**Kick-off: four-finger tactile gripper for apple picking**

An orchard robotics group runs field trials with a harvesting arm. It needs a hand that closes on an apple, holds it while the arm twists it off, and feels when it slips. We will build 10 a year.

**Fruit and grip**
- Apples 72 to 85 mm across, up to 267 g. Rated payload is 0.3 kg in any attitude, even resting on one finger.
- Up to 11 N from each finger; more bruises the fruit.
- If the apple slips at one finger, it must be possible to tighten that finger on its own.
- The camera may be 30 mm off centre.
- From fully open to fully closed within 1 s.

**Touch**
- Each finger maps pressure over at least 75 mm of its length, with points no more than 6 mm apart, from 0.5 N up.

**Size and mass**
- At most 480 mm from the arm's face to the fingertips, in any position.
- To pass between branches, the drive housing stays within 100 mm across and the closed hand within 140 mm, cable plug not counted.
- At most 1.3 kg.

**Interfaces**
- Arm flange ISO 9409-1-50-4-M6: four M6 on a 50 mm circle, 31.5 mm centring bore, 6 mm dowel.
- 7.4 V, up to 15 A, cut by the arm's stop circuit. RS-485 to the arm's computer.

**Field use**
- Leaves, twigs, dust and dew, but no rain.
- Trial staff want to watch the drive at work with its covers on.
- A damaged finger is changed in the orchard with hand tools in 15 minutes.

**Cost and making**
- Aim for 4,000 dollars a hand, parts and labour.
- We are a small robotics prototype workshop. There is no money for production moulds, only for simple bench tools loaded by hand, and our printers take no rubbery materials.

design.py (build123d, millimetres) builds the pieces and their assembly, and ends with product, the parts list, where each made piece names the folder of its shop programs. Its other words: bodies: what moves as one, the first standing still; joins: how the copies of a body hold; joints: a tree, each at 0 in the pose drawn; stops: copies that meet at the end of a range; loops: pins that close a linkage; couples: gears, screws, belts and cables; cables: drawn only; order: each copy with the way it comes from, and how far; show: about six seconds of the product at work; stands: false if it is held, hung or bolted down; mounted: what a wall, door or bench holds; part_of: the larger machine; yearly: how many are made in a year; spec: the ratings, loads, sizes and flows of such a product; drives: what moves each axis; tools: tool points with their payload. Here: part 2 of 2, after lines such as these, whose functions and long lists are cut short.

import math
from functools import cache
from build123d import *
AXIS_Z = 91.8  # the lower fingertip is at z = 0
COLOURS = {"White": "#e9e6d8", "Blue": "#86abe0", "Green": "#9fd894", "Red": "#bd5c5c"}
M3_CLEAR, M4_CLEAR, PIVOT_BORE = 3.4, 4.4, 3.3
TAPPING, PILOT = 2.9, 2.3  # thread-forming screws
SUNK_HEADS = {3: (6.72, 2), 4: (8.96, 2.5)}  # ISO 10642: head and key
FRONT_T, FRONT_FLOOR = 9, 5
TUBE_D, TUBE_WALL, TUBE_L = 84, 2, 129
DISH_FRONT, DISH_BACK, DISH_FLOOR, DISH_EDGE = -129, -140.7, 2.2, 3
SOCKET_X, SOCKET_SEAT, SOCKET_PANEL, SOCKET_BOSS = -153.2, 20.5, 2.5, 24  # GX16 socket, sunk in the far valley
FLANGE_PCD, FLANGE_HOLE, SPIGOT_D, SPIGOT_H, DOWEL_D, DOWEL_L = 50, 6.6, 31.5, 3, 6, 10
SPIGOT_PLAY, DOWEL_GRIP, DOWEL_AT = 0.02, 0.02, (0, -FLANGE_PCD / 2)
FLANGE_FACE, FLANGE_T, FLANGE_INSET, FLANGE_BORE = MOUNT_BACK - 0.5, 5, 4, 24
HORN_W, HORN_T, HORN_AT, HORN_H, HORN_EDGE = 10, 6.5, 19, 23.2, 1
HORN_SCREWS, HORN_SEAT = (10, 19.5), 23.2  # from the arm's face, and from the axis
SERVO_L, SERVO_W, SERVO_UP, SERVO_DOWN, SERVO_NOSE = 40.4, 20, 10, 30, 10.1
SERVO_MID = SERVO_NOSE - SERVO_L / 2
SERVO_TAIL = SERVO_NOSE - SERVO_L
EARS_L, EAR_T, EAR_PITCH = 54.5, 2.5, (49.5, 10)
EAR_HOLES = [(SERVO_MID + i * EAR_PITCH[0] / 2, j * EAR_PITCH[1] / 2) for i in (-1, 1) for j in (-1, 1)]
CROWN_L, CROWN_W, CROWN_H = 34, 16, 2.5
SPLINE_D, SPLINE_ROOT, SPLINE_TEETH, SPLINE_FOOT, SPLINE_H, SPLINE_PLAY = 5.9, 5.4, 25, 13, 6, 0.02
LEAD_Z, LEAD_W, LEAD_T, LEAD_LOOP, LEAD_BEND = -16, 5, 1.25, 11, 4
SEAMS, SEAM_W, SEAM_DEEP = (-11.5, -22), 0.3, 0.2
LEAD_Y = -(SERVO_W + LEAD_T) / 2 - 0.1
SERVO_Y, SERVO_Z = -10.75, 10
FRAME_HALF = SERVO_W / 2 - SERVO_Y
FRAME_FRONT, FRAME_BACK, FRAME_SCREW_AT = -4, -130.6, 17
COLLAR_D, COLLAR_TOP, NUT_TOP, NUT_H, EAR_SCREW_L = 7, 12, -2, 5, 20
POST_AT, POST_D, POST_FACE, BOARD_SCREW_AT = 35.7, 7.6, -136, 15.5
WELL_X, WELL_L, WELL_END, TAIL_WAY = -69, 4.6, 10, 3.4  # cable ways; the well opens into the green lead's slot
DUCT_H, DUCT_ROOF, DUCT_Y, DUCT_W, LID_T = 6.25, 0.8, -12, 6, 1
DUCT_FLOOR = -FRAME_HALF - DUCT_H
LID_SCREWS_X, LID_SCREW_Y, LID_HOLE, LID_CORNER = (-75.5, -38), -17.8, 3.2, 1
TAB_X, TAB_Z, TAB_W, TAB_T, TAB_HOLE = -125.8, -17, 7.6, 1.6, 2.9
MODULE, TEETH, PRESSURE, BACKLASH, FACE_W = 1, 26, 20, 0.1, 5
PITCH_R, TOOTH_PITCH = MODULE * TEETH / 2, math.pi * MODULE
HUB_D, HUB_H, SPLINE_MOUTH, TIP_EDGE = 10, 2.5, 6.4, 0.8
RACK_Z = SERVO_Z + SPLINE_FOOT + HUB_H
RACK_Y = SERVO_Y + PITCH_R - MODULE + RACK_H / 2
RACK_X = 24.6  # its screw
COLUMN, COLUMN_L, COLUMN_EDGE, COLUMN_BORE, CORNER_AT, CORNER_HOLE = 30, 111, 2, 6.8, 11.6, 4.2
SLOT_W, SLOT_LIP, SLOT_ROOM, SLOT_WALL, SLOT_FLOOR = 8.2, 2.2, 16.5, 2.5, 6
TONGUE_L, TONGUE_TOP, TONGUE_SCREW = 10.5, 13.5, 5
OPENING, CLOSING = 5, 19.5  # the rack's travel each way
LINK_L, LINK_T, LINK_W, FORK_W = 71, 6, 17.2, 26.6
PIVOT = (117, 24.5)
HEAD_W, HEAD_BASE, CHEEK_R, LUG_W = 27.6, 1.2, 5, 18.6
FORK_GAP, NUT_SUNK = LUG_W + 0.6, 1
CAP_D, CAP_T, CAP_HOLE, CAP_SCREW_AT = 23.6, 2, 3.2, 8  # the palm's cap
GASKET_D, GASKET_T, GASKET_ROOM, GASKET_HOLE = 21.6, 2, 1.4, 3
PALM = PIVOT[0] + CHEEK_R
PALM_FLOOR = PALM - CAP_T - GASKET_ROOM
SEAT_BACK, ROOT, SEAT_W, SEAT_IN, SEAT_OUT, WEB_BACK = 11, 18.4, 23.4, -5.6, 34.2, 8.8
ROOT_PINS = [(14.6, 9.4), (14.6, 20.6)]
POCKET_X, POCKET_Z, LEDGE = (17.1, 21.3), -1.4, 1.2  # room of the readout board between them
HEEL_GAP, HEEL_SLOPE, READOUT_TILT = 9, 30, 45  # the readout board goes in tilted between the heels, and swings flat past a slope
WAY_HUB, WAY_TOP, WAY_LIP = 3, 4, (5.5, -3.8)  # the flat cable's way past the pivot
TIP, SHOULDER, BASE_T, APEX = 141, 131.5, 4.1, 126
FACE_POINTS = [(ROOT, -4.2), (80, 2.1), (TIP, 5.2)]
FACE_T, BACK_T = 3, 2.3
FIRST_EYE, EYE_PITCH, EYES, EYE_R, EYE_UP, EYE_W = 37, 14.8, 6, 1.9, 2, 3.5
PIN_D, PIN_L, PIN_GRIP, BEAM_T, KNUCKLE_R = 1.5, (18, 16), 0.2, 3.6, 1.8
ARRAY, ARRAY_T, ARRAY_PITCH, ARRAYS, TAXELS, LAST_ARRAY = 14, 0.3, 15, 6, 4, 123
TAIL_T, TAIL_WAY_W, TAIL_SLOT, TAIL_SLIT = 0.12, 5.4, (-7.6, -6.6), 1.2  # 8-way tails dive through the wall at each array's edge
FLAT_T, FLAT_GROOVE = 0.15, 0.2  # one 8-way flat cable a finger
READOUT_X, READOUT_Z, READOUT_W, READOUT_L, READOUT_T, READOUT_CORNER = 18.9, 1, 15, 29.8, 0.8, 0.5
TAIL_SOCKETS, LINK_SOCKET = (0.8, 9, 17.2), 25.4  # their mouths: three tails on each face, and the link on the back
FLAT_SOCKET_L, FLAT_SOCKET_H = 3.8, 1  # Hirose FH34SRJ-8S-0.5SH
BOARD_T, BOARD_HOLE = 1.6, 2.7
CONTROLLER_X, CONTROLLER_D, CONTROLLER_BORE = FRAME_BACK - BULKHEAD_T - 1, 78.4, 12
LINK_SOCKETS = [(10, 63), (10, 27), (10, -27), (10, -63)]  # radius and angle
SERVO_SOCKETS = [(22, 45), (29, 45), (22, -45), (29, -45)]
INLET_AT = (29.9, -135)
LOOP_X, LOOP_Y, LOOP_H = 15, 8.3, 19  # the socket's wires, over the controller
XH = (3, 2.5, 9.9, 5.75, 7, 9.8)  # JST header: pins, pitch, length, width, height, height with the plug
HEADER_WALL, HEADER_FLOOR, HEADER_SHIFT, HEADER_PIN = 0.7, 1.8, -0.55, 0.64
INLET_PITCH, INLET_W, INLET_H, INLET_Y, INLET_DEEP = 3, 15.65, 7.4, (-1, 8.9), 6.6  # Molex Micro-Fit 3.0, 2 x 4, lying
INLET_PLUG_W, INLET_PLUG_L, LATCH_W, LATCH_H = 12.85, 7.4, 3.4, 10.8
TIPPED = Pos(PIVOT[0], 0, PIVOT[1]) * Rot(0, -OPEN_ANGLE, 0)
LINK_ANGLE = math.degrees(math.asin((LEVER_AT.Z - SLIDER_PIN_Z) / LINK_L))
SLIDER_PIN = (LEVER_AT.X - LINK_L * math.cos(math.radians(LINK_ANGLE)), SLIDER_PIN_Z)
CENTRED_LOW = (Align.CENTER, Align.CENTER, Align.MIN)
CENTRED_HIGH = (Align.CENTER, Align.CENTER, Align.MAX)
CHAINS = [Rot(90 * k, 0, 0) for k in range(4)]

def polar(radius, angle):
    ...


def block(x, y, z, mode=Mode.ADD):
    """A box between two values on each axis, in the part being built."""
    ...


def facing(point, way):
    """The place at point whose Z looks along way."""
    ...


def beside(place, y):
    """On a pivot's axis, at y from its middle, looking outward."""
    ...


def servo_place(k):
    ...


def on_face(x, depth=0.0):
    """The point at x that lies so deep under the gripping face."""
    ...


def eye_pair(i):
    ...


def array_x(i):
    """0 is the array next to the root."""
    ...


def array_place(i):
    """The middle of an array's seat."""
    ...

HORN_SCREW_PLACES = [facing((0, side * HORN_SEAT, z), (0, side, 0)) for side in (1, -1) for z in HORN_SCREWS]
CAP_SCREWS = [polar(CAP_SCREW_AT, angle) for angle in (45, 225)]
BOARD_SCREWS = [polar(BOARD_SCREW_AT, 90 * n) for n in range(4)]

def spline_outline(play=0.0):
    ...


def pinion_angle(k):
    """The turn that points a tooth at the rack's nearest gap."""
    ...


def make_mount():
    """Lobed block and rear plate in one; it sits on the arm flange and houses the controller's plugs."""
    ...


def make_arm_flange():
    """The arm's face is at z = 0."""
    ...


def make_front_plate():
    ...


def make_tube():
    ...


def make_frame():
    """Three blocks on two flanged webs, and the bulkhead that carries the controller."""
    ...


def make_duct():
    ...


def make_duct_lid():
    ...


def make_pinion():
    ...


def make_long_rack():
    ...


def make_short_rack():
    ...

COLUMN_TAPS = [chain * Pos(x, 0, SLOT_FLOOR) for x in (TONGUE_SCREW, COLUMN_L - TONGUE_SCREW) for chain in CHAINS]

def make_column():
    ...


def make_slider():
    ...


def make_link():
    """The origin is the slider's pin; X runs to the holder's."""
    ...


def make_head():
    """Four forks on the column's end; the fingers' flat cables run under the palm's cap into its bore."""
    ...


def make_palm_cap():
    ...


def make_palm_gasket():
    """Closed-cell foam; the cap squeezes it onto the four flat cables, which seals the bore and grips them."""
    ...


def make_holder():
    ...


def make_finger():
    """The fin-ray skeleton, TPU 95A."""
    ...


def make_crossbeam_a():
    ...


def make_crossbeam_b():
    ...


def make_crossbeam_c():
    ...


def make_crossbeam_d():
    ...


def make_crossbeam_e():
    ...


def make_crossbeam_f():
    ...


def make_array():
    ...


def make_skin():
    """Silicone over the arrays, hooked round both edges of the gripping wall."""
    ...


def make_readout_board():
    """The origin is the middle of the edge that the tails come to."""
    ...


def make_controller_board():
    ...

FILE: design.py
# ---------------------------------------------------------------- bought parts

def make_servo_case():
    with BuildPart() as case:
        with BuildSketch(Plane.XY.offset(-SERVO_DOWN)):
            with Locations((SERVO_MID, 0)):
                RectangleRounded(SERVO_L, SERVO_W, 1)
        extrude(amount=SERVO_DOWN + SERVO_UP)
        with BuildSketch(*[Plane.XY.offset(z) for z in SEAMS]):
            with Locations((SERVO_MID, 0)):
                Rectangle(SERVO_L + 1, SERVO_W + 1)
                RectangleRounded(SERVO_L - 2 * SEAM_DEEP, SERVO_W - 2 * SEAM_DEEP, 1 - SEAM_DEEP, mode=Mode.SUBTRACT)
        extrude(amount=SEAM_W, mode=Mode.SUBTRACT)
        with BuildSketch():
            with Locations((SERVO_MID, 0)):
                RectangleRounded(EARS_L, SERVO_W, 1)
            with Locations(*EAR_HOLES):
                Circle(M4_CLEAR / 2, mode=Mode.SUBTRACT)
        extrude(amount=EAR_T)
        with BuildSketch(Plane.XY.offset(SERVO_UP)):
            with Locations((CROWN_W / 2 - CROWN_L / 2, 0)):
                SlotOverall(CROWN_L, CROWN_W)
        extrude(amount=CROWN_H)
        fillet(case.edges().group_by(Axis.Z)[-1], 0.6)
        with Locations((0, 0, SERVO_UP + CROWN_H)):
            Hole(4.05, 6)
        block((SERVO_NOSE - 1, SERVO_NOSE), (-LEAD_T / 2, LEAD_T / 2), (LEAD_Z - LEAD_W / 2, LEAD_Z + LEAD_W / 2), Mode.SUBTRACT)
    return case.part


def make_servo_output():
    with BuildPart() as output:
        with Locations((0, 0, SPLINE_FOOT)):
            Cylinder(4, 6.45, align=CENTRED_HIGH)
        with BuildSketch(Plane.XY.offset(SPLINE_FOOT)):
            Polygon(*spline_outline(), align=None)
        extrude(amount=SPLINE_H)
        with Locations((0, 0, SPLINE_FOOT + SPLINE_H)):
            Hole(1.5, 7)
    return output.part


def make_servo_lead():
    """The flat three-wire lead leaves the shaft end and is folded back along the case."""
    turn = SERVO_NOSE + LEAD_LOOP - LEAD_T / 2
    with BuildPart() as lead:
        with BuildLine(Plane.XY.offset(LEAD_Z)):
            FilletPolyline((SERVO_NOSE - 1, 0), (turn, 0), (turn, LEAD_Y), (SERVO_TAIL, LEAD_Y), radius=LEAD_BEND)
        with BuildSketch(Plane.YZ.offset(SERVO_NOSE - 1)):
            with Locations((0, LEAD_Z)):
                RectangleRounded(LEAD_T, LEAD_W, 0.5)
        sweep()
    return lead.part


COLLAR_SCREW_D = 7.5
PAN_HEADS = {2.5: (5, 2.1), 2.9: (5.5, 2.4), 3: (5.6, 2.4), 4: (8, 3.1)}


def make_pan_screw(d, length):
    """ISO 7045, or a pointed thread-forming screw."""
    head, high = PAN_HEADS[d]
    point, tip = (0.8 * d, 0.1 * d) if d == TAPPING else (0.12 * d, 0.38 * d)
    with BuildPart() as screw:
        with BuildSketch(Plane.XZ):
            with BuildLine():
                Polyline((0, high), (0, -length), (tip, -length), (d / 2, point - length), (d / 2, 0), (head / 2, 0), (head / 2, 0.4 * high))
                ThreePointArc((head / 2, 0.4 * high), (0.4 * head, 0.76 * high), (0.2 * head, high))
                Line((0.2 * head, high), (0, high))
            make_face()
        revolve(axis=Axis.Z)
        with BuildSketch(Plane.XY.offset(high)):
            Rectangle(0.55 * head, 0.13 * head)
            Rectangle(0.13 * head, 0.55 * head)
        extrude(amount=-0.6 * high, mode=Mode.SUBTRACT)
    return screw.part


def make_sunk_screw(d):
    """ISO 10642, 10 long."""
    head, key = SUNK_HEADS[d]
    with BuildPart() as screw:
        Cylinder(d / 2, 10, align=CENTRED_HIGH)
        Cone(d / 2, head / 2, (head - d) / 2, align=CENTRED_HIGH)
        with BuildSketch():
            RegularPolygon(key / 2, 6, major_radius=False)
        extrude(amount=-0.65 * key, mode=Mode.SUBTRACT)
    return screw.part


def make_dowel():
    with BuildPart() as dowel:
        Cylinder(DOWEL_D / 2, DOWEL_L, align=CENTRED_LOW)
        chamfer(dowel.edges().filter_by(GeomType.CIRCLE), DOWEL_D / 10)
    return dowel.part


def make_lock_nut(d, flats, high):
    """ISO 10511: a hexagon under the collar that holds the nylon ring."""
    with BuildPart() as nut:
        Cylinder(flats / math.sqrt(3) + 0.02, 0.7 * high, align=CENTRED_LOW)
        chamfer(nut.edges().filter_by(GeomType.CIRCLE), 0.07 * flats)
        with BuildSketch():
            RegularPolygon(flats / 2, 6, major_radius=False)
        extrude(amount=high, mode=Mode.INTERSECT)
        Cylinder(flats / 2 - 0.05, high, align=CENTRED_LOW)
        fillet(nut.edges().group_by(Axis.Z)[-1], 0.5)
        with Locations((0, 0, high)):
            Hole(d / 2)
    return nut.part


def make_collar_screw():
    """DIN 967 M3 x 8; its collar is a captive washer."""
    with BuildPart() as screw:
        Cylinder(COLLAR_SCREW_D / 2, 0.7, align=CENTRED_LOW)
        with Locations((0, 0, 0.5)):
            add(make_pan_screw(3, 8.5))
    return screw.part


def make_ring(bore, outside, high):
    """A washer, or with a negative height a heat-set insert."""
    with BuildPart() as ring:
        with BuildSketch():
            Circle(outside / 2)
            Circle(bore / 2, mode=Mode.SUBTRACT)
        extrude(amount=high)
    return ring.part


def make_hinge_pin(length):
    """ISO 8740; the lips of its three grooves bite into the eyes."""
    with BuildPart() as pin:
        Cylinder(PIN_D / 2, length, align=CENTRED_LOW)
        chamfer(pin.edges().filter_by(GeomType.CIRCLE), 0.15)
        with BuildSketch():
            with PolarLocations(PIN_D / 2, 3):
                RegularPolygon(0.12, 4)
        extrude(amount=length, mode=Mode.SUBTRACT)
    return pin.part


SPRING_PIN_D, SPRING_PIN_L, SPRING_PIN_WALL = 3, 22, 0.3  # ISO 13337, light duty, for the nylon holder


def make_spring_pin():
    with BuildPart() as pin:
        Cylinder(SPRING_PIN_D / 2, SPRING_PIN_L, align=CENTRED_HIGH)
        chamfer(pin.edges().filter_by(GeomType.CIRCLE), SPRING_PIN_WALL / 2)
        Hole(SPRING_PIN_D / 2 - SPRING_PIN_WALL)
        block((-0.18, 0.18), (-SPRING_PIN_D, 0), (-SPRING_PIN_L, 0), Mode.SUBTRACT)
    return pin.part


GX_THREAD, GX_FLANGE, GX_FRONT, GX_BACK, GX_CUP, GX_INSIDE, GX_PC, GX_NUT = 16, 19, 11.5, 7.5, 4.5, 13.2, 7.6, 18
INLET_NETS = ["+7V4"] * 3 + ["BUS_A"] + ["GND"] * 3 + ["BUS_B"]  # pin for pin, from the socket to the controller


def make_supply_socket():
    """GX16 panel socket with eight pins; the panel's back lies on z = 0."""
    with BuildPart() as socket:
        Cylinder(GX_THREAD / 2, GX_FRONT, align=CENTRED_LOW)
        chamfer(socket.edges().group_by(Axis.Z)[-1], 0.4)
        Cylinder(GX_THREAD / 2, GX_BACK, align=CENTRED_HIGH)
        Cylinder(GX_FLANGE / 2, 2.5, align=CENTRED_HIGH)
        with Locations((0, 0, 1)):
            Cylinder(GX_INSIDE / 2, GX_FRONT, align=CENTRED_LOW, mode=Mode.SUBTRACT)
        block((-1.1, 1.1), (0, GX_INSIDE / 2 + 0.6), (1, GX_FRONT), Mode.SUBTRACT)  # keyway
        with BuildSketch(Plane.XY.offset(-GX_BACK - GX_CUP)):
            Circle(0.5)
            with PolarLocations(GX_PC / 2, 7):
                Circle(0.5)
        extrude(amount=GX_BACK + GX_CUP + GX_FRONT - 2)
    return socket.part


def make_socket_nut():
    with BuildPart() as nut:
        with BuildSketch():
            RegularPolygon(GX_NUT / 2, 6, major_radius=False)
            Circle(GX_THREAD / 2, mode=Mode.SUBTRACT)
        extrude(amount=2)
    return nut.part


def make_header(pins, pitch, length, width, high, _):
    """Shrouded header; the slot in its wall keys the plug."""
    with BuildPart() as header:
        with Locations((0, HEADER_SHIFT)):
            Box(length, width, high, align=CENTRED_LOW)
        with Locations((0, HEADER_SHIFT, HEADER_FLOOR)):
            Box(length - 2 * HEADER_WALL, width - 2 * HEADER_WALL, high, align=CENTRED_LOW, mode=Mode.SUBTRACT)
        chamfer(header.faces().sort_by(Axis.Z)[-1].inner_wires()[0].edges(), 0.3)
        block((-pitch / 2, pitch / 2), (0, width), (high / 2, high), Mode.SUBTRACT)
        with GridLocations(pitch, 0, pins, 1):
            Cylinder(HEADER_PIN / 2, high - 0.6, align=CENTRED_LOW)
    return header.part


def make_plug(pins, pitch, length, width, high, mated):
    inside = width / 2 - HEADER_WALL - 0.05
    with BuildPart() as plug:
        with Locations((0, HEADER_SHIFT, HEADER_FLOOR)):
            Box(length - 2 * HEADER_WALL - 0.1, 2 * inside, mated - HEADER_FLOOR, align=CENTRED_LOW)
        block((-length / 2, length / 2), (HEADER_SHIFT - inside, HEADER_SHIFT + inside), (mated - 0.8, mated))
        block((0.1 - pitch / 2, pitch / 2 - 0.1), (0, HEADER_SHIFT + width / 2), (high / 2 + 0.2, mated))
        with GridLocations(pitch, 0, pins, 1):
            Cylinder(HEADER_PIN / 2, high, align=CENTRED_LOW, mode=Mode.SUBTRACT)
    return plug.part


INLET_PINS = [((n % 4 - 1.5) * INLET_PITCH, INLET_H / 2 + (n // 4 - 0.5) * INLET_PITCH) for n in range(8)]
INLET_NOSE = (4 * INLET_PITCH, 2 * INLET_PITCH)


def make_supply_header():
    """The origin is the middle of its first row of tails; its mouth looks along Y, with the latch's catch on top."""
    back, mouth = INLET_Y
    with BuildPart() as header:
        block((-INLET_W / 2, INLET_W / 2), INLET_Y, (0, INLET_H))
        with BuildSketch(Plane.XZ.offset(-mouth)):
            with Locations((0, INLET_H / 2)):
                Rectangle(*INLET_NOSE)
        extrude(amount=INLET_DEEP, mode=Mode.SUBTRACT)
        chamfer(header.faces().sort_by(Axis.Y)[-1].inner_wires()[0].edges(), 0.3)
        block((-0.7, 0.7), (mouth - 3, mouth - 1), (INLET_H, INLET_H + 1.4))
        with BuildSketch(Plane.XZ.offset(-back)):
            with Locations(*INLET_PINS):
                Circle(HEADER_PIN / 2)
        extrude(amount=back - mouth + 1)
    return header.part


def make_supply_plug():
    mouth = INLET_Y[1]
    with BuildPart() as plug:
        block((-INLET_PLUG_W / 2, INLET_PLUG_W / 2), (mouth, mouth + INLET_PLUG_L), (0.1, INLET_H))
        with BuildSketch(Plane.XZ.offset(-mouth)):
            with Locations((0, INLET_H / 2)):
                Rectangle(*[size - 0.1 for size in INLET_NOSE])
            with Locations(*INLET_PINS):
                Circle(HEADER_PIN / 2, mode=Mode.SUBTRACT)
        extrude(amount=INLET_DEEP)
        block((-LATCH_W / 2, LATCH_W / 2), (mouth + 1, mouth + 3), (INLET_H, LATCH_H))
        block((-LATCH_W / 2, LATCH_W / 2), (mouth - 4.5, mouth + INLET_PLUG_L - 1), (LATCH_H - 1.6, LATCH_H))
    return plug.part


# ---------------------------------------------------------------- places

BASE = Pos(0, 0, AXIS_Z)
CHAIN = [BASE * chain for chain in CHAINS]
SERVO = [BASE * servo_place(k) for k in range(4)]
OUTPUT = [SERVO[k] * Rot(0, 0, pinion_angle(k)) for k in range(4)]
PINION = [place * Pos(0, 0, SPLINE_FOOT) for place in OUTPUT]
RACK = [chain * Pos(RACK_X, RACK_Y, RACK_Z) for chain in CHAIN]
FINGER = [chain * TIPPED for chain in CHAIN]
LINK = [chain * Pos(SLIDER_PIN[0], 0, SLIDER_PIN[1]) * Rot(0, -LINK_ANGLE, 0) for chain in CHAIN]
READOUT = [place * Pos(READOUT_X, 0, READOUT_Z) * Plane.YZ.location for place in FINGER]
CONTROLLER = BASE * Location(Plane((CONTROLLER_X, 0, 0), x_dir=(0, -1, 0), z_dir=(-1, 0, 0)))
FLANGE, GASKET, CAP = (BASE * Plane.YZ.offset(x).location for x in (FLANGE_FACE, PALM_FLOOR, PALM - CAP_T))
SOCKET = BASE * facing((SOCKET_X, SOCKET_SEAT, 0), (0, 1, 0))
SERVO_HEADERS = [CONTROLLER * Pos(*polar(radius, angle), BOARD_T) * Rot(0, 0, angle + math.copysign(90, angle)) for radius, angle in SERVO_SOCKETS]
INLET = CONTROLLER * Pos(*polar(*INLET_AT), BOARD_T) * Rot(0, 0, INLET_AT[1] + 90)
FRAME_CORNERS = [(y * FRAME_SCREW_AT, z * FRAME_SCREW_AT) for y in (-1, 1) for z in (-1, 1)]
TAB = BASE * facing((TAB_X, -FRAME_HALF, TAB_Z), (0, -1, 0))
LID_SCREWS = [BASE * facing((x, LID_SCREW_Y, DUCT_FLOOR - LID_T), (0, 0, -1)) for x in LID_SCREWS_X]


def beam_place(k, i):
    x, z = eye_pair(i)[0]
    return FINGER[k] * Pos(x, 0, z)


def pin_places(stations, length):
    return [FINGER[k] * facing((x, -length / 2, z), (0, 1, 0)) for k in range(4) for i in stations for x, z in eye_pair(i)]


if __name__ == "__main__":
    case, pinion, finger = make_servo_case(), make_pinion(), make_finger()
    long_rack, short_rack = make_long_rack(), make_short_rack()
    output, lead, slider, link, holder = make_servo_output(), make_servo_lead(), make_slider(), make_link(), make_holder()
    skin, array, readout, spring_pin = make_skin(), make_array(), make_readout_board(), make_spring_pin()
    beams = [make_crossbeam_a(), make_crossbeam_b(), make_crossbeam_c(), make_crossbeam_d(), make_crossbeam_e(), make_crossbeam_f()]
    servo_header, servo_plug, collar_screw = make_header(*XH), make_plug(*XH), make_collar_screw()
    screw, sunk_screw, ring, nut, pin = map(cache, (make_pan_screw, make_sunk_screw, make_ring, make_lock_nut, make_hinge_pin))
    assembly = Compound(children=[
        BASE * make_frame(),  # Servo frame-1
        BASE * make_mount(),  # Mount-1
        FLANGE * make_arm_flange(),  # Arm flange-1
        FLANGE * Pos(*DOWEL_AT, FLANGE_T - DOWEL_L) * make_dowel(),  # Flange dowel-1
        *[FLANGE * place * sunk_screw(4) for place in HORN_SCREW_PLACES],  # Flange screw
        BASE * make_front_plate(),  # Front plate-1
        BASE * facing((-FRONT_FLOOR, 0, 0), (-1, 0, 0)) * make_tube(),  # Clear tube-1
        BASE * make_duct(),  # Cable duct-1
        BASE * Pos(0, 0, DUCT_FLOOR - LID_T) * make_duct_lid(),  # Duct lid-1
        BASE * make_column(),  # Column-1
        BASE * make_head(),  # Pivot head-1
        GASKET * make_palm_gasket(),  # Palm gasket-1
        CAP * make_palm_cap(),  # Palm cap-1
        *[CAP * Pos(x, y, CAP_T) * screw(TAPPING, 9.5) for x, y in CAP_SCREWS],  # Palm screw
        *[place * readout for place in READOUT],  # Readout board
        CONTROLLER * make_controller_board(),  # Controller board-1
        SERVO[0] * case,  # White servo-1
        SERVO[1] * case,  # Blue servo-1
        SERVO[2] * case,  # Green servo-1
        SERVO[3] * case,  # Red servo-1
        SERVO[0] * lead,  # White servo lead-1
        SERVO[1] * lead,  # Blue servo lead-1
        SERVO[2] * lead,  # Green servo lead-1
        SERVO[3] * lead,  # Red servo lead-1
        *[place * output for place in OUTPUT],  # Servo output
        PINION[0] * pinion,  # White pinion-1
        PINION[1] * pinion,  # Blue pinion-1
        PINION[2] * pinion,  # Green pinion-1
        PINION[3] * pinion,  # Red pinion-1
        RACK[0] * long_rack,  # White rack-1
        RACK[1] * short_rack,  # Blue rack-1
        RACK[2] * long_rack,  # Green rack-1
        RACK[3] * short_rack,  # Red rack-1
        *[place * slider for place in CHAIN],  # Slider
        *[place * link for place in LINK],  # Link
        *[place * holder for place in FINGER],  # Finger holder
        FINGER[0] * finger,  # White finger-1
        FINGER[1] * finger,  # Blue finger-1
        FINGER[2] * finger,  # Green finger-1
        FINGER[3] * finger,  # Red finger-1
        beam_place(0, 0) * beams[0],  # White crossbeam A-1
        beam_place(0, 1) * beams[1],  # White crossbeam B-1
        beam_place(0, 2) * beams[2],  # White crossbeam C-1
        beam_place(0, 3) * beams[3],  # White crossbeam D-1
        beam_place(0, 4) * beams[4],  # White crossbeam E-1
        beam_place(0, 5) * beams[5],  # White crossbeam F-1
        beam_place(1, 0) * beams[0],  # Blue crossbeam A-1
        beam_place(1, 1) * beams[1],  # Blue crossbeam B-1
        beam_place(1, 2) * beams[2],  # Blue crossbeam C-1
        beam_place(1, 3) * beams[3],  # Blue crossbeam D-1
        beam_place(1, 4) * beams[4],  # Blue crossbeam E-1
        beam_place(1, 5) * beams[5],  # Blue crossbeam F-1
        beam_place(2, 0) * beams[0],  # Green crossbeam A-1
        beam_place(2, 1) * beams[1],  # Green crossbeam B-1
        beam_place(2, 2) * beams[2],  # Green crossbeam C-1
        beam_place(2, 3) * beams[3],  # Green crossbeam D-1
        beam_place(2, 4) * beams[4],  # Green crossbeam E-1
        beam_place(2, 5) * beams[5],  # Green crossbeam F-1
        beam_place(3, 0) * beams[0],  # Red crossbeam A-1
        beam_place(3, 1) * beams[1],  # Red crossbeam B-1
        beam_place(3, 2) * beams[2],  # Red crossbeam C-1
        beam_place(3, 3) * beams[3],  # Red crossbeam D-1
        beam_place(3, 4) * beams[4],  # Red crossbeam E-1
        beam_place(3, 5) * beams[5],  # Red crossbeam F-1
        *[place * pin(PIN_L[0]) for place in pin_places(range(4), PIN_L[0])],  # Long hinge pin
        *[place * pin(PIN_L[1]) for place in pin_places(range(4, EYES), PIN_L[1])],  # Short hinge pin
        *[place * array_place(i) * array for place in FINGER for i in range(ARRAYS)],  # Tactile array
        *[place * skin for place in FINGER],  # Skin
        *[beside(place * Pos(x, 0, z), SPRING_PIN_L / 2) * spring_pin for place in FINGER for x, z in ROOT_PINS],  # Root pin
        *[beside(place, HEAD_W / 2) * screw(3, 32) for place in FINGER],  # Pivot screw
        *[beside(place * Pos(LINK_L, 0, 0), FORK_W / 2) * screw(3, 32) for place in LINK],  # Pivot screw
        *[beside(place, LINK_W / 2) * screw(3, 22) for place in LINK],  # Slider screw
        *[place * beside(Pos(PIVOT[0], 0, PIVOT[1]), NUT_SUNK - HEAD_W / 2) * nut(3, 5.5, 4) for place in CHAIN],  # Pivot nut
        *[beside(place * Pos(LINK_L, 0, 0), -FORK_W / 2) * nut(3, 5.5, 4) for place in LINK],  # Pivot nut
        *[beside(place, -LINK_W / 2) * nut(3, 5.5, 4) for place in LINK],  # Pivot nut
        *[place * Pos(0, 0, FACE_W) * screw(TAPPING, 13) for place in RACK],  # Rack screw
        *[place * Pos(0, 0, HUB_H + FACE_W) * collar_screw for place in PINION],  # Pinion screw
        *[place * Pos(x, y, COLLAR_TOP) * screw(4, EAR_SCREW_L) for place in SERVO for x, y in EAR_HOLES],  # Servo screw
        *[place * Pos(x, y, NUT_TOP) * Rot(180, 0, 0) * nut(4, 7, NUT_H) for place in SERVO for x, y in EAR_HOLES],  # Servo nut
        *[BASE * place * Pos(0, 0, TONGUE_TOP - SLOT_FLOOR) * screw(3, 10) for place in COLUMN_TAPS],  # Column screw
        *[BASE * facing((FRAME_FRONT, y, z), (1, 0, 0)) * ring(3, 4, -4) for y, z in FRAME_CORNERS],  # Frame insert
        *[BASE * facing((-1.5, y, z), (1, 0, 0)) * screw(3, 6) for y, z in FRAME_CORNERS],  # Plate screw
        *[place * facing((POST_FACE, 0, POST_AT), (-1, 0, 0)) * ring(3, 4, -5) for place in CHAIN],  # Post insert
        *[place * facing((DISH_BACK, 0, POST_AT), (-1, 0, 0)) * sunk_screw(3) for place in CHAIN],  # Mount screw
        *[CONTROLLER * Pos(x, y, 0) * ring(2.5, 3.5, -4) for x, y in BOARD_SCREWS],  # Board insert
        *[CONTROLLER * Pos(x, y, BOARD_T) * screw(2.5, 5) for x, y in BOARD_SCREWS],  # Board screw
        *[place * ring(3.2, 9, 0.8) for place in LID_SCREWS],  # Lid washer
        LID_SCREWS[0] * Pos(0, 0, 0.8) * screw(TAPPING, 16),  # Duct screw-1
        LID_SCREWS[1] * Pos(0, 0, 0.8) * screw(TAPPING, 6.5),  # Lid screw-1
        TAB * ring(2.5, 3.5, -4),  # Tab insert-1
        TAB * Pos(0, 0, TAB_T) * screw(2.5, 5),  # Tab screw-1
        SOCKET * make_supply_socket(),  # Supply socket-1
        SOCKET * Pos(0, 0, SOCKET_PANEL) * make_socket_nut(),  # Socket nut-1
        *[place * servo_header for place in SERVO_HEADERS],  # Servo header
        *[place * servo_plug for place in SERVO_HEADERS],  # Servo plug
        INLET * make_supply_header(),  # Supply header-1
        INLET * make_supply_plug(),  # Supply plug-1
    ])


# ---------------------------------------------------------------- cables

def spot(place, x=0.0, y=0.0, z=0.0):
    return (place * Pos(x, y, z)).position


def way(place, x=0.0, y=0.0, z=0.0):
    return [round(v, 4) for v in (spot(place, x, y, z) - place.position).normalized()]


def laid(body, corners, radius):
    """A cable's points and directions along straight runs with round corners."""
    runs = [(b - a).normalized() for a, b in zip(corners, corners[1:])]
    points = [(corners[0], runs[0])]
    for corner, before, after in zip(corners[1:], runs, runs[1:]):
        lead = max(radius * math.tan(math.radians(before.get_angle(after)) / 2), 0.3)
        points += [(corner - before * lead, before), (corner + after * lead, after)]
    return [[body, [round(v, 3) for v in point], [round(v, 4) for v in run]] for point, run in points + [(corners[-1], runs[-1])]]


def on_board(radius, angle, height, aside=0.0):
    return spot(CONTROLLER * Rot(0, 0, angle), radius, aside, BOARD_T + height)


def sensor_tail(k, i, y):
    """Through its slot, along the inside of the gripping wall, and through the slit to its socket; y: its rows or its columns."""
    side, n = (-1, 2 - i) if i < 3 else (1, i - 3)
    start, depth, mouth = array_x(i) - ARRAY / 2 + TAIL_T, FACE_T + (i + 1) * TAIL_T, READOUT_Z + TAIL_SOCKETS[n]
    entry, over = (READOUT_X + READOUT_T / 2 + side * (READOUT_T / 2 + h) for h in (FLAT_SOCKET_H / 2, FLAT_SOCKET_H + (n + 0.2) * TAIL_T))
    corners = [on_face(start), *[on_face(start + (ROOT + BASE_T - start) * part / 4, depth) for part in range(5)]]
    corners += [(over, corners[-1][1]), (over, mouth - 3.5), (entry, mouth - 2)] if n else [(entry, corners[-1][1])]
    corners += [(entry, mouth + FLAT_SOCKET_L / 2)]
    return {"d": TAIL_T, "finish": "#c98a2b plastic", "through": laid(f"{list(COLOURS)[k].lower()} finger", [spot(FINGER[k], x, y, z) for x, z in corners], 0.5)}

def link_cable(k, y):
    """From the readout board past the pivot, under the palm's cap, down the column's bore and along the duct to the controller; y: one half of its ways."""
    finger, layer, mouth = f"{list(COLOURS)[k].lower()} finger", (k + 0.5) * FLAT_T, READOUT_Z + LINK_SOCKET
    entry, floor, level = READOUT_X - FLAT_SOCKET_H / 2, POCKET_X[0] + FLAT_T, WAY_TOP - 1.5
    in_finger = [(entry, mouth + FLAT_SOCKET_L / 2), (entry, mouth - 2), (floor, mouth - 3.8), (floor, level), (WAY_HUB + 1, level - 0.5), (WAY_HUB + 0.5, -1)]
    front, rear, low = FRAME_FRONT - 1 - layer, FRAME_BACK + 0.5 + layer, DUCT_FLOOR + 0.5 + layer
    palm, bore, rim, (radius, angle) = PALM_FLOOR - FLAT_GROOVE / 2, 2.3, CONTROLLER_BORE / 2 - 1.5, LINK_SOCKETS[k]
    fixed = [spot(CHAIN[k], x, y, z) for x, z in ((palm + 0.5, HEAD_W / 2), (palm, GASKET_D / 2), (palm, bore), (front, bore))]
    fixed += [spot(BASE, x, across + y, z) for x, across, z in ((front, DUCT_Y / 3, -FRAME_HALF / 3), (front, DUCT_Y, -FRAME_HALF), (front, DUCT_Y, low), (rear, DUCT_Y, low),
                                                               (rear, DUCT_Y, -FRAME_HALF / 2), (rear, -1.5, -1.5), (FRAME_BACK - 1.5, -1.5, -1.5))]
    fixed += [on_board(r, angle, height, y) for r, height in ((rim, -BOARD_T), (rim, FLAT_SOCKET_H / 2), (radius + FLAT_SOCKET_L / 2, FLAT_SOCKET_H / 2))]
    return {"d": FLAT_T, "finish": "white plastic", "through": laid(finger, [spot(FINGER[k], x, y, z) for x, z in in_finger], 1.5) + laid("frame", fixed, 1)}


def servo_cable(k):
    """From the folded lead through the frame and the controller's hole to its plug."""
    bend, z, over = 3 * LEAD_T + 0.1, SERVO_Z + LEAD_Z, 14.2
    side, rear = SERVO_Y + LEAD_Y, FRAME_BACK + 4.4
    corners = [spot(SERVO[k], SERVO_TAIL, LEAD_Y, LEAD_Z)]
    centre = [Vector(0, -0.6, -2.4), Vector(0, -2.4, -0.6), Vector(0, 0.2, 2.4), Vector(0, -0.6, -0.6)][k]
    if k % 2 == 0:
        corners += [spot(CHAIN[k], rear - 0.2, side, z), spot(CHAIN[k], rear - 0.2, -6, z)]
    else:
        level = -FRAME_HALF - DUCT_ROOF - (0.55 + k // 2) * LEAD_T
        corners += [spot(CHAIN[k], WELL_X + 1, side, z)]
        if k == 1:
            corners += [spot(BASE, WELL_X + 1, -z, -12), spot(BASE, WELL_X + 1, DUCT_Y, -12)]
        corners += [spot(BASE, WELL_X + 1, DUCT_Y, level), spot(BASE, rear + 1.3 * (1 - k // 2), DUCT_Y, level), spot(BASE, rear + 1.3 * (1 - k // 2), DUCT_Y, -11)]
    corners += [spot(BASE, corners[-1].X) + centre, spot(BASE, CONTROLLER_X - BOARD_T - over) + centre]
    corners += [spot(SERVO_HEADERS[k], z=height) for height in (over, XH[-1])]
    return {"d": LEAD_T, "finish": "black rubber", "through": laid("frame", corners, bend)}


def inlet_wire(pin):
    """One 0.75 mm2 wire a contact; the loop lets the mount stand aside while the plug goes in."""
    d, (x, z) = 1.6, INLET_PINS[pin]
    start = spot(SOCKET, *polar(GX_PC / 2 if pin < 7 else 0, 360 / 7 * pin), -GX_BACK - GX_CUP)
    out, level, rear = (pin // 4 - 0.5) * (d + 0.1), BOARD_T + LOOP_H + pin % 4 * (d + 0.1), INLET_Y[1] + INLET_PLUG_L
    loop = [spot(CONTROLLER, x, y, level) for x, y in ((1, LOOP_Y + out), (LOOP_X + out, LOOP_Y + out), (LOOP_X + out, -LOOP_Y - out), (1, -LOOP_Y - out))]
    corners = [start, start - Vector(0, 3.5, 0), *loop, spot(INLET, x, rear + 5.5, z), spot(INLET, x, rear, z)]
    colour = {"+7V4": "red", "GND": "black"}.get(INLET_NETS[pin], "yellow")
    return {"d": d, "finish": f"{colour} plastic", "through": laid("frame", corners, 3 * d)}


# ---------------------------------------------------------------- product

def copies(name, count, k=0):
    """The k-th run of so many copies."""
    return [f"{name}-{k * count + n + 1}" for n in range(count)]


def put(names, source, travel):
    return {"put": names if isinstance(names, list) else [names], "from": source, "travel": travel}


def printed(folder, finish):
    return {"folder": folder, "material": "PA12", "finish": f"{finish} plastic"}


def tapped(d, pitch, start, end, male=False):
    return {"male": male, "d": d, "pitch": pitch, "from": list(start), "to": list(end)}


SERVO_NAME = "hobby servo HS 3230, standard case, digital, 270 deg, 3 N m, 7.4 V 3 A"
SERVO_FINISH = {"White": "#d6d4ca", "Blue": "#5db2d6", "Green": "#6fae6a", "Red": "#e0726e"}
PINION_FINISH = {**SERVO_FINISH, "White": "#cfc6bc"}
RACK_FINISH = {"White": "#cfc6bc", "Blue": "#86a9dc", "Green": "#6fa56c", "Red": "#c86464"}
HOLDER_GREY, BLACK, DARK = "#b2b4ca", "#262626", "#3c3c3a"
FEED = math.radians(PITCH_R)  # mm of rack a degree
AHEAD, ASTERN, UP, DOWN = [1, 0, 0], [-1, 0, 0], [0, 0, 1], [0, 0, -1]

pieces = {
    "Servo frame": printed("servo_frame", DARK),
    "Mount": printed("mount", BLACK),
    "Front plate": printed("front_plate", BLACK),
    "Arm flange": {"folder": "arm_flange", "material": "aluminium 6061-T6", "finish": f"{BLACK} anodised",
                   "threads": [tapped(4, 0.7, spot(place, z=HORN_AT - HORN_SEAT), spot(place, z=HORN_AT - HORN_T - HORN_SEAT)) for place in HORN_SCREW_PLACES]},
    "Cable duct": printed("cable_duct", BLACK),
    "Pivot head": printed("pivot_head", DARK),
    "Slider": printed("slider", "#a9a9a3"),
    "Link": printed("link", DARK),
    "Finger holder": printed("finger_holder", HOLDER_GREY),
    "Clear tube": {"folder": "clear_tube", "material": "acrylic", "finish": "clear"},
    "Duct lid": {"folder": "duct_lid", "material": "acetal (POM)", "finish": "black plastic"},
    "Palm cap": {"folder": "palm_cap", "material": "acetal (POM)", "finish": "black plastic"},
    "Palm gasket": {"folder": "palm_gasket", "material": "foam", "finish": "black rubber"},
    "Column": {"folder": "column", "material": "aluminium 6063-T6", "finish": "anodised aluminium",
               "threads": [tapped(3, 0.5, spot(place), spot(place, z=COLUMN_BORE / 2 - SLOT_FLOOR)) for place in COLUMN_TAPS]},
    "Skin": {"folder": "skin", "material": "silicone", "finish": "clear"},
    "Readout board": {"folder": "readout_board", "material": "FR4", "finish": "green"},
    "Controller board": {"folder": "controller_board", "material": "FR4", "finish": "green"},
    "Servo output": {"bought": SERVO_NAME, "material": "stainless steel", "finish": "steel", "grams": 3,
                     "threads": [tapped(3, 0.5, (0, 0, SPLINE_FOOT + SPLINE_H), (0, 0, SPLINE_FOOT + SPLINE_H - 7))]},
    "Tactile array": {"bought": "piezoresistive tactile sensor array 4 x 4, 14 x 14, 0.2 to 20 N, self-adhesive, 8-way flat tail",
                      "material": "PET", "finish": "#c9c5b0 plastic", "inside": "black plastic", "grams": 0.4},
    "Long hinge pin": {"bought": f"grooved pin ISO 8740 1.5 x {PIN_L[0]}", "material": "steel", "finish": "blackened steel", "grams": 0.25},
    "Short hinge pin": {"bought": f"grooved pin ISO 8740 1.5 x {PIN_L[1]}", "material": "steel", "finish": "blackened steel", "grams": 0.22},
    "Root pin": {"bought": "slotted spring pin ISO 13337 3 x 22, light duty, 3.5 kN", "material": "spring steel", "finish": "blackened steel", "grams": 0.41},
    "Pivot screw": {"bought": "ISO7045 M3x32"},
    "Slider screw": {"bought": "ISO7045 M3x22"},
    "Pivot nut": {"bought": "ISO10511 M3"},
    "Rack screw": {"bought": "TAPPING 2.9x13"},
    "Pinion screw": {"bought": "pan head screw with collar DIN 967 M3 x 8, cross recess, with locking patch", "material": "stainless steel", "finish": "steel", "grams": 0.9,
                     "threads": [tapped(3, 0.5, (0, 0, 0), (0, 0, -8), True)]},
    "Servo screw": {"bought": f"ISO7045 M4x{EAR_SCREW_L}"},
    "Servo nut": {"bought": "ISO10511 M4"},
    "Column screw": {"bought": "ISO7045 M3x10"},
    "Frame insert": {"bought": "INSERT M3x4"},
    "Plate screw": {"bought": "ISO7045 M3x6"},
    "Post insert": {"bought": "INSERT M3x5"},
    "Mount screw": {"bought": "ISO10642 M3x10"},
    "Flange screw": {"bought": "ISO10642 M4x10"},
    "Flange dowel": {"bought": f"ISO2338 {DOWEL_D}x{DOWEL_L}"},
    "Palm screw": {"bought": "TAPPING 2.9x9.5"},
    "Board insert": {"bought": "INSERT M2.5x4"},
    "Board screw": {"bought": "ISO7045 M2.5x5"},
    "Lid washer": {"bought": "large washer ISO 7093 M3, 3.2 x 9 x 0.8", "material": "stainless steel", "finish": "steel", "grams": 0.35},
    "Duct screw": {"bought": "TAPPING 2.9x16"},
    "Lid screw": {"bought": "TAPPING 2.9x6.5"},
    "Tab insert": {"bought": "INSERT M2.5x4"},
    "Tab screw": {"bought": "ISO7045 M2.5x5"},
    "Supply socket": {"bought": "GX aviation connector, 16 mm panel socket, 8 pins, 125 V, 5 A", "material": "zinc alloy, nickel plated", "finish": "nickel",
                      "grams": 11.7, "threads": [tapped(GX_THREAD, 1, (0, 0, 0), (0, 0, GX_FRONT), True)]},
    "Servo header": {"bought": "JST B3B-XH-A shrouded header, 3 pins, 2.5 mm, 3 A", "material": "PA66", "finish": "white plastic", "grams": 0.3},
    "Servo plug": {"bought": "JST XHP-3 plug with crimp contacts, 3 A", "material": "PA66", "finish": "white plastic", "grams": 0.25},
    "Supply header": {"bought": "Molex Micro-Fit 3.0 43045-0800 right-angle header, 8 pins, keyed, 5 A a pin", "material": "LCP", "finish": "black plastic", "grams": 1.4},
    "Supply plug": {"bought": "Molex Micro-Fit 3.0 43025-0800 latching plug with crimp contacts, 5 A a pin", "material": "PA66", "finish": "black plastic", "grams": 1.3},
    "Socket nut": {"bought": "panel nut M16 x 1, 18 across flats", "material": "brass, nickel plated", "finish": "nickel", "grams": 1.4,
                   "threads": [tapped(GX_THREAD, 1, (0, 0, 0), (0, 0, 2))]},
}
bodies, joins, joints, loops, couples, stops, drives, tools = {"frame": ["Servo frame-1"]}, [], [], [], [], [], [], []
servo_steps, rack_steps, pinion_steps, finger_steps = [], [], [], []

for k, colour in enumerate(COLOURS):
    c, n = colour.lower(), k + 1
    outward, across = way(CHAIN[k], z=1), way(CHAIN[k], y=1)
    inward, back_across = way(CHAIN[k], z=-1), way(CHAIN[k], y=-1)
    case, lead, pinion, rack_bar, finger = (f"{colour} {name}-1" for name in ("servo", "servo lead", "pinion", "rack", "finger"))
    beams = [f"{colour} crossbeam {letter}-1" for letter in "ABCDEF"]
    pins = copies("Long hinge pin", 8, k) + copies("Short hinge pin", 4, k)
    arrays, root_pins = copies("Tactile array", ARRAYS, k), copies("Root pin", 2, k)

    pieces[f"{colour} servo"] = {"bought": SERVO_NAME, "material": "PA6-GF30", "finish": f"{SERVO_FINISH[colour]} plastic", "grams": 58}
    pieces[f"{colour} servo lead"] = {"bought": SERVO_NAME, "material": "copper wire in pvc", "finish": f"{SERVO_FINISH[colour]} plastic", "grams": 3}
    pieces[f"{colour} pinion"] = {"folder": "pinion", "material": "aluminium 7075-T6", "finish": f"{PINION_FINISH[colour]} anodised"}
    pieces[f"{colour} rack"] = {"folder": ("long_rack", "short_rack")[k % 2], "material": "aluminium 7075-T6", "finish": f"{RACK_FINISH[colour]} anodised"}
    pieces[f"{colour} finger"] = {"folder": "finger", "material": "TPU", "finish": f"{COLOURS[colour]} plastic"}
    for letter in "ABCDEF":
        pieces[f"{colour} crossbeam {letter}"] = printed(f"crossbeam_{letter.lower()}", COLOURS[colour] if k else HOLDER_GREY)

    bodies[f"{c} pinion"] = [pinion, f"Servo output-{n}", f"Pinion screw-{n}"]
    bodies[f"{c} rack"] = [f"Slider-{n}", rack_bar, f"Rack screw-{n}"]
    bodies[f"{c} link"] = [f"Link-{n}", f"Pivot screw-{n + 4}", f"Pivot nut-{n + 4}", f"Slider screw-{n}", f"Pivot nut-{n + 8}"]
    bodies[f"{c} finger"] = [f"Finger holder-{n}", finger, f"Skin-{n}", f"Readout board-{n}", *beams, *pins, *arrays, *root_pins]
    joins += [[pin, finger, "press"] for pin in pins] + [[pin, f"Finger holder-{n}", "press"] for pin in root_pins]
    joins += [[array, finger, "glue"] for array in arrays] + [[f"Skin-{n}", finger, "overmould"]]
    joints += [
        {"name": f"{c} servo", "type": "hinge", "on": "frame", "moves": f"{c} pinion", "at": spot(PINION[k]), "axis": inward, "range": [-OPENING / FEED, CLOSING / FEED]},
        {"name": f"{c} rack", "type": "slide", "on": "frame", "moves": f"{c} rack", "at": spot(LINK[k]), "axis": AHEAD, "range": [-OPENING, CLOSING]},
        {"name": f"{c} link", "type": "hinge", "on": f"{c} rack", "moves": f"{c} link", "at": spot(LINK[k]), "axis": back_across, "range": [-3, 6.2]},
        {"name": f"{c} finger", "type": "hinge", "on": "frame", "moves": f"{c} finger", "at": spot(FINGER[k]), "axis": across, "range": [-9.6, 33.2]},
    ]
    loops.append({"between": [f"{c} link", f"{c} finger"], "at": spot(LINK[k], LINK_L), "axis": across})
    couples.append({"follows": f"{c} rack", "drive": f"{c} servo", "ratio": FEED, "between": [rack_bar, pinion]})
    stops += [{"joint": f"{c} rack", "at": at, "between": [f"Slider-{n}", stop]} for at, stop in ((-OPENING, "Front plate-1"), (CLOSING, "Pivot head-1"))]
    # a 30 kg cm servo: a third of its stall torque steadily
    drives.append({"joint": f"{c} servo", "by": [case, f"Servo output-{n}"], "rated": 1, "peak": 3, "speed": 350, "brake": False})
    tools.append({"on": f"Skin-{n}", "at": spot(FINGER[k], FACE_POINTS[1][0], 0, FACE_POINTS[1][1]), "payload_kg": 0.3})  # a whole apple on any one finger

    nuts = copies("Servo nut", 4, k)
    servo_steps += [{"put": nuts[:2], "path": [[12, 0, 0], [30 * v for v in back_across]]}, {"put": nuts[2:], "path": [[-12, 0, 0], [30 * v for v in back_across]]},
                    put([case, lead, f"Servo output-{n}"], back_across, 40), put(copies("Servo screw", 4, k), outward, 25)]
    rack_steps += [{"group": f"{c} rack", "steps": [{"put": [f"Slider-{n}"]}, put(rack_bar, outward, 10), put(f"Rack screw-{n}", outward, 20)]}, put(f"@{c} rack", AHEAD, 245)]
    pinion_steps += [put(pinion, outward, 15), put(f"Pinion screw-{n}", outward, 12)]
    face_way = way(FINGER[k], z=-1)
    finger_steps += [
        {"group": f"{c} finger", "steps": [
            {"put": [finger]}, put(arrays, face_way, 10), {"put": [f"Skin-{n}"], "in_place": "poured"},
            *[{"put": [beam], "path": [[-EYE_PITCH / 2 * v for v in way(FINGER[k], 1)], [30 * v for v in across]]} for beam in beams],
            put(pins, across, 25),
            {**put(f"Readout board-{n}", way(FINGER[k] * Rot(0, 0, READOUT_TILT), y=1), 20),
             "turn": {"at": list(spot(READOUT[k], -READOUT_W / 2)), "axis": way(FINGER[k], z=1), "angle": READOUT_TILT}}]},
        put(f"Finger holder-{n}", way(FINGER[k], 1), 30), put(f"Pivot nut-{n}", back_across, 5), put(f"Pivot screw-{n}", across, 35),
        put(f"@{c} finger", way(FINGER[k], 1), 15), put(root_pins, across, 25),
        put(f"Link-{n}", way(CHAIN[k], 0.2, 0, 1), 30), put([f"Slider screw-{n}", f"Pivot screw-{n + 4}"], across, 35),
        put([f"Pivot nut-{n + 4}", f"Pivot nut-{n + 8}"], back_across, 5)]

inserts = copies("Frame insert", 4) + copies("Post insert", 4) + copies("Board insert", 4) + ["Tab insert-1"]
joins += [[insert, "Servo frame-1", "press"] for insert in inserts]
joins.append(["Flange dowel-1", "Arm flange-1", "press"])
headers, plugs = copies("Servo header", 4) + ["Supply header-1"], copies("Servo plug", 4) + ["Supply plug-1"]
# the headers' tails go through the board, and each plug is held by its contacts and a detent or latch
joins += [[header, "Controller board-1", "solder"] for header in headers] + [[plug, header, "press"] for plug, header in zip(plugs, headers)]
column_steps = [put(screw, way(place, z=1), 15) for screw, place in zip(copies("Column screw", 8), COLUMN_TAPS)]
# The four flat cables are laid in the open frame and duct; front plate, column and head slide over their free ends, and each is plugged to its finger last.
# The servos' contacts go into their plugs after threading. The tube is faced to leave the clamp gap, and the mount's screws take 0.3 N m.
# The arm flange is bolted to the arm with the arm's four M6; the shut gripper slides onto it and is screwed from the sides.
order = [
    {"put": ["Servo frame-1"]}, put(inserts[:4], AHEAD, 10), put(inserts[4:-1], ASTERN, 10), put(inserts[-1], way(TAB, z=1), 10), *servo_steps,
    put("Cable duct-1", DOWN, 20), put("Tab screw-1", way(TAB, z=1), 10), put("Duct lid-1", DOWN, 10),
    put(copies("Lid washer", 2), DOWN, 5), put(["Duct screw-1", "Lid screw-1"], DOWN, 20),
    put("Front plate-1", AHEAD, 15), put(copies("Plate screw", 4), AHEAD, 10), put("Column-1", AHEAD, 20),
    *column_steps[:4], *rack_steps, put("Pivot head-1", AHEAD, 60), *column_steps[4:],
    put("Palm gasket-1", AHEAD, 10), put("Palm cap-1", AHEAD, 10), put(copies("Palm screw", 2), AHEAD, 15),
    *pinion_steps, *finger_steps, put("Clear tube-1", ASTERN, TUBE_L + 15),
    {"group": "controller", "steps": [{"put": ["Controller board-1"]}, put(headers, ASTERN, 5)]},
    put("@controller", ASTERN, 10), put(copies("Board screw", 4), ASTERN, 10), put(plugs[:-1], ASTERN, 10),
    {"put": plugs[-1:], "path": [[(INLET_DEEP + 0.4) * v for v in way(INLET, y=1)], [-15, 0, 0]]},
    {"group": "mount", "steps": [{"put": ["Mount-1"]}, put("Socket nut-1", [0, 1, 0], 15), {"put": ["Supply socket-1"], "path": [[0, -16, 0], [40, 0, 0]]}]},
    put("@mount", ASTERN, 40), put(copies("Mount screw", 4), ASTERN, 12),
    {"group": "flange", "steps": [{"put": ["Arm flange-1"]}, put("Flange dowel-1", ASTERN, 10)]}, put("@flange", ASTERN, 30),
    put(copies("Flange screw", 2), UP, 15), put(copies("Flange screw", 2, 1), DOWN, 15),
]


def grip(*angles):
    return {f"{colour.lower()} servo": angle for colour, angle in zip(COLOURS, angles)}


product = {
    "name": "Four-finger tactile fruit-picking gripper",
    "yearly": 10,
    "pieces": pieces, "bodies": bodies, "joins": joins, "joints": joints, "loops": loops, "couples": couples, "stops": stops,
    "drives": drives, "tools": tools, "order": order,
    # Servo rail: 7.4 V, 12 A at stall, from the arm's cabinet, whose stop button cuts it: three pins a pole of the supply socket, and of plug J5.
    # Servos (3 A each; driver and potentiometer inside): three-wire leads to J1 to J4, pulsed by the PSoC U1. Each has a 4 A fuse, a shunt that U1 reads,
    # and a switch that U1 opens after a second over 1.5 A.
    # Logic rail: 5 V, 90 mA, from the regulator U2 behind fuse F5.
    # Tactile arrays: six tails to J1 to J6 of their finger's readout board, 24 rows on shift registers by 4 columns on amplifiers; a flat cable to J6 to J9.
    # Each flat cable joins its sockets pin for pin; its marked edge is pin 8, +5 V, at both ends.
    # RS-485 to the arm's computer: two pins of the supply socket and of plug J5, transceiver U3, which listens until U1 bids it talk.
    "cables": [*[sensor_tail(k, i, y) for k in range(4) for i in range(ARRAYS) for y in (-1, 1)], *[link_cable(k, y) for k in range(4) for y in (-1, 1)],
               *map(servo_cable, range(4)), *map(inlet_wire, range(len(INLET_NETS)))],
    "show": [{"move": grip(-20, -20, -20, -20), "seconds": 0.8}, {"move": grip(55, 55, 55, 55), "seconds": 1.6}, {"move": grip(55, 70, 55, 55), "seconds": 0.6},
             {"move": grip(70, 70, 55, 55), "seconds": 0.6}, {"move": grip(75, 75, 75, 75), "seconds": 0.8}, {"move": grip(0, 0, 0, 0), "seconds": 1.6}],
    "stands": False, "mounted": ["Arm flange-1"], "part_of": "harvesting robot arm",
    "spec": {"grams": 1000,
             "volts": 7.4, "mates": [["Arm flange-1", "PCD 50"]],
             # degrees at each finger; N mm there for 11 N on the fruit, 65 mm from the pivot; and the servo's steady N mm
             "work": [{"drive": f"{colour.lower()} servo", "by": "motor", "out": f"{colour.lower()} finger", "travel": 40, "newtons": 700, "rated": 1000} for colour in COLOURS]},
}
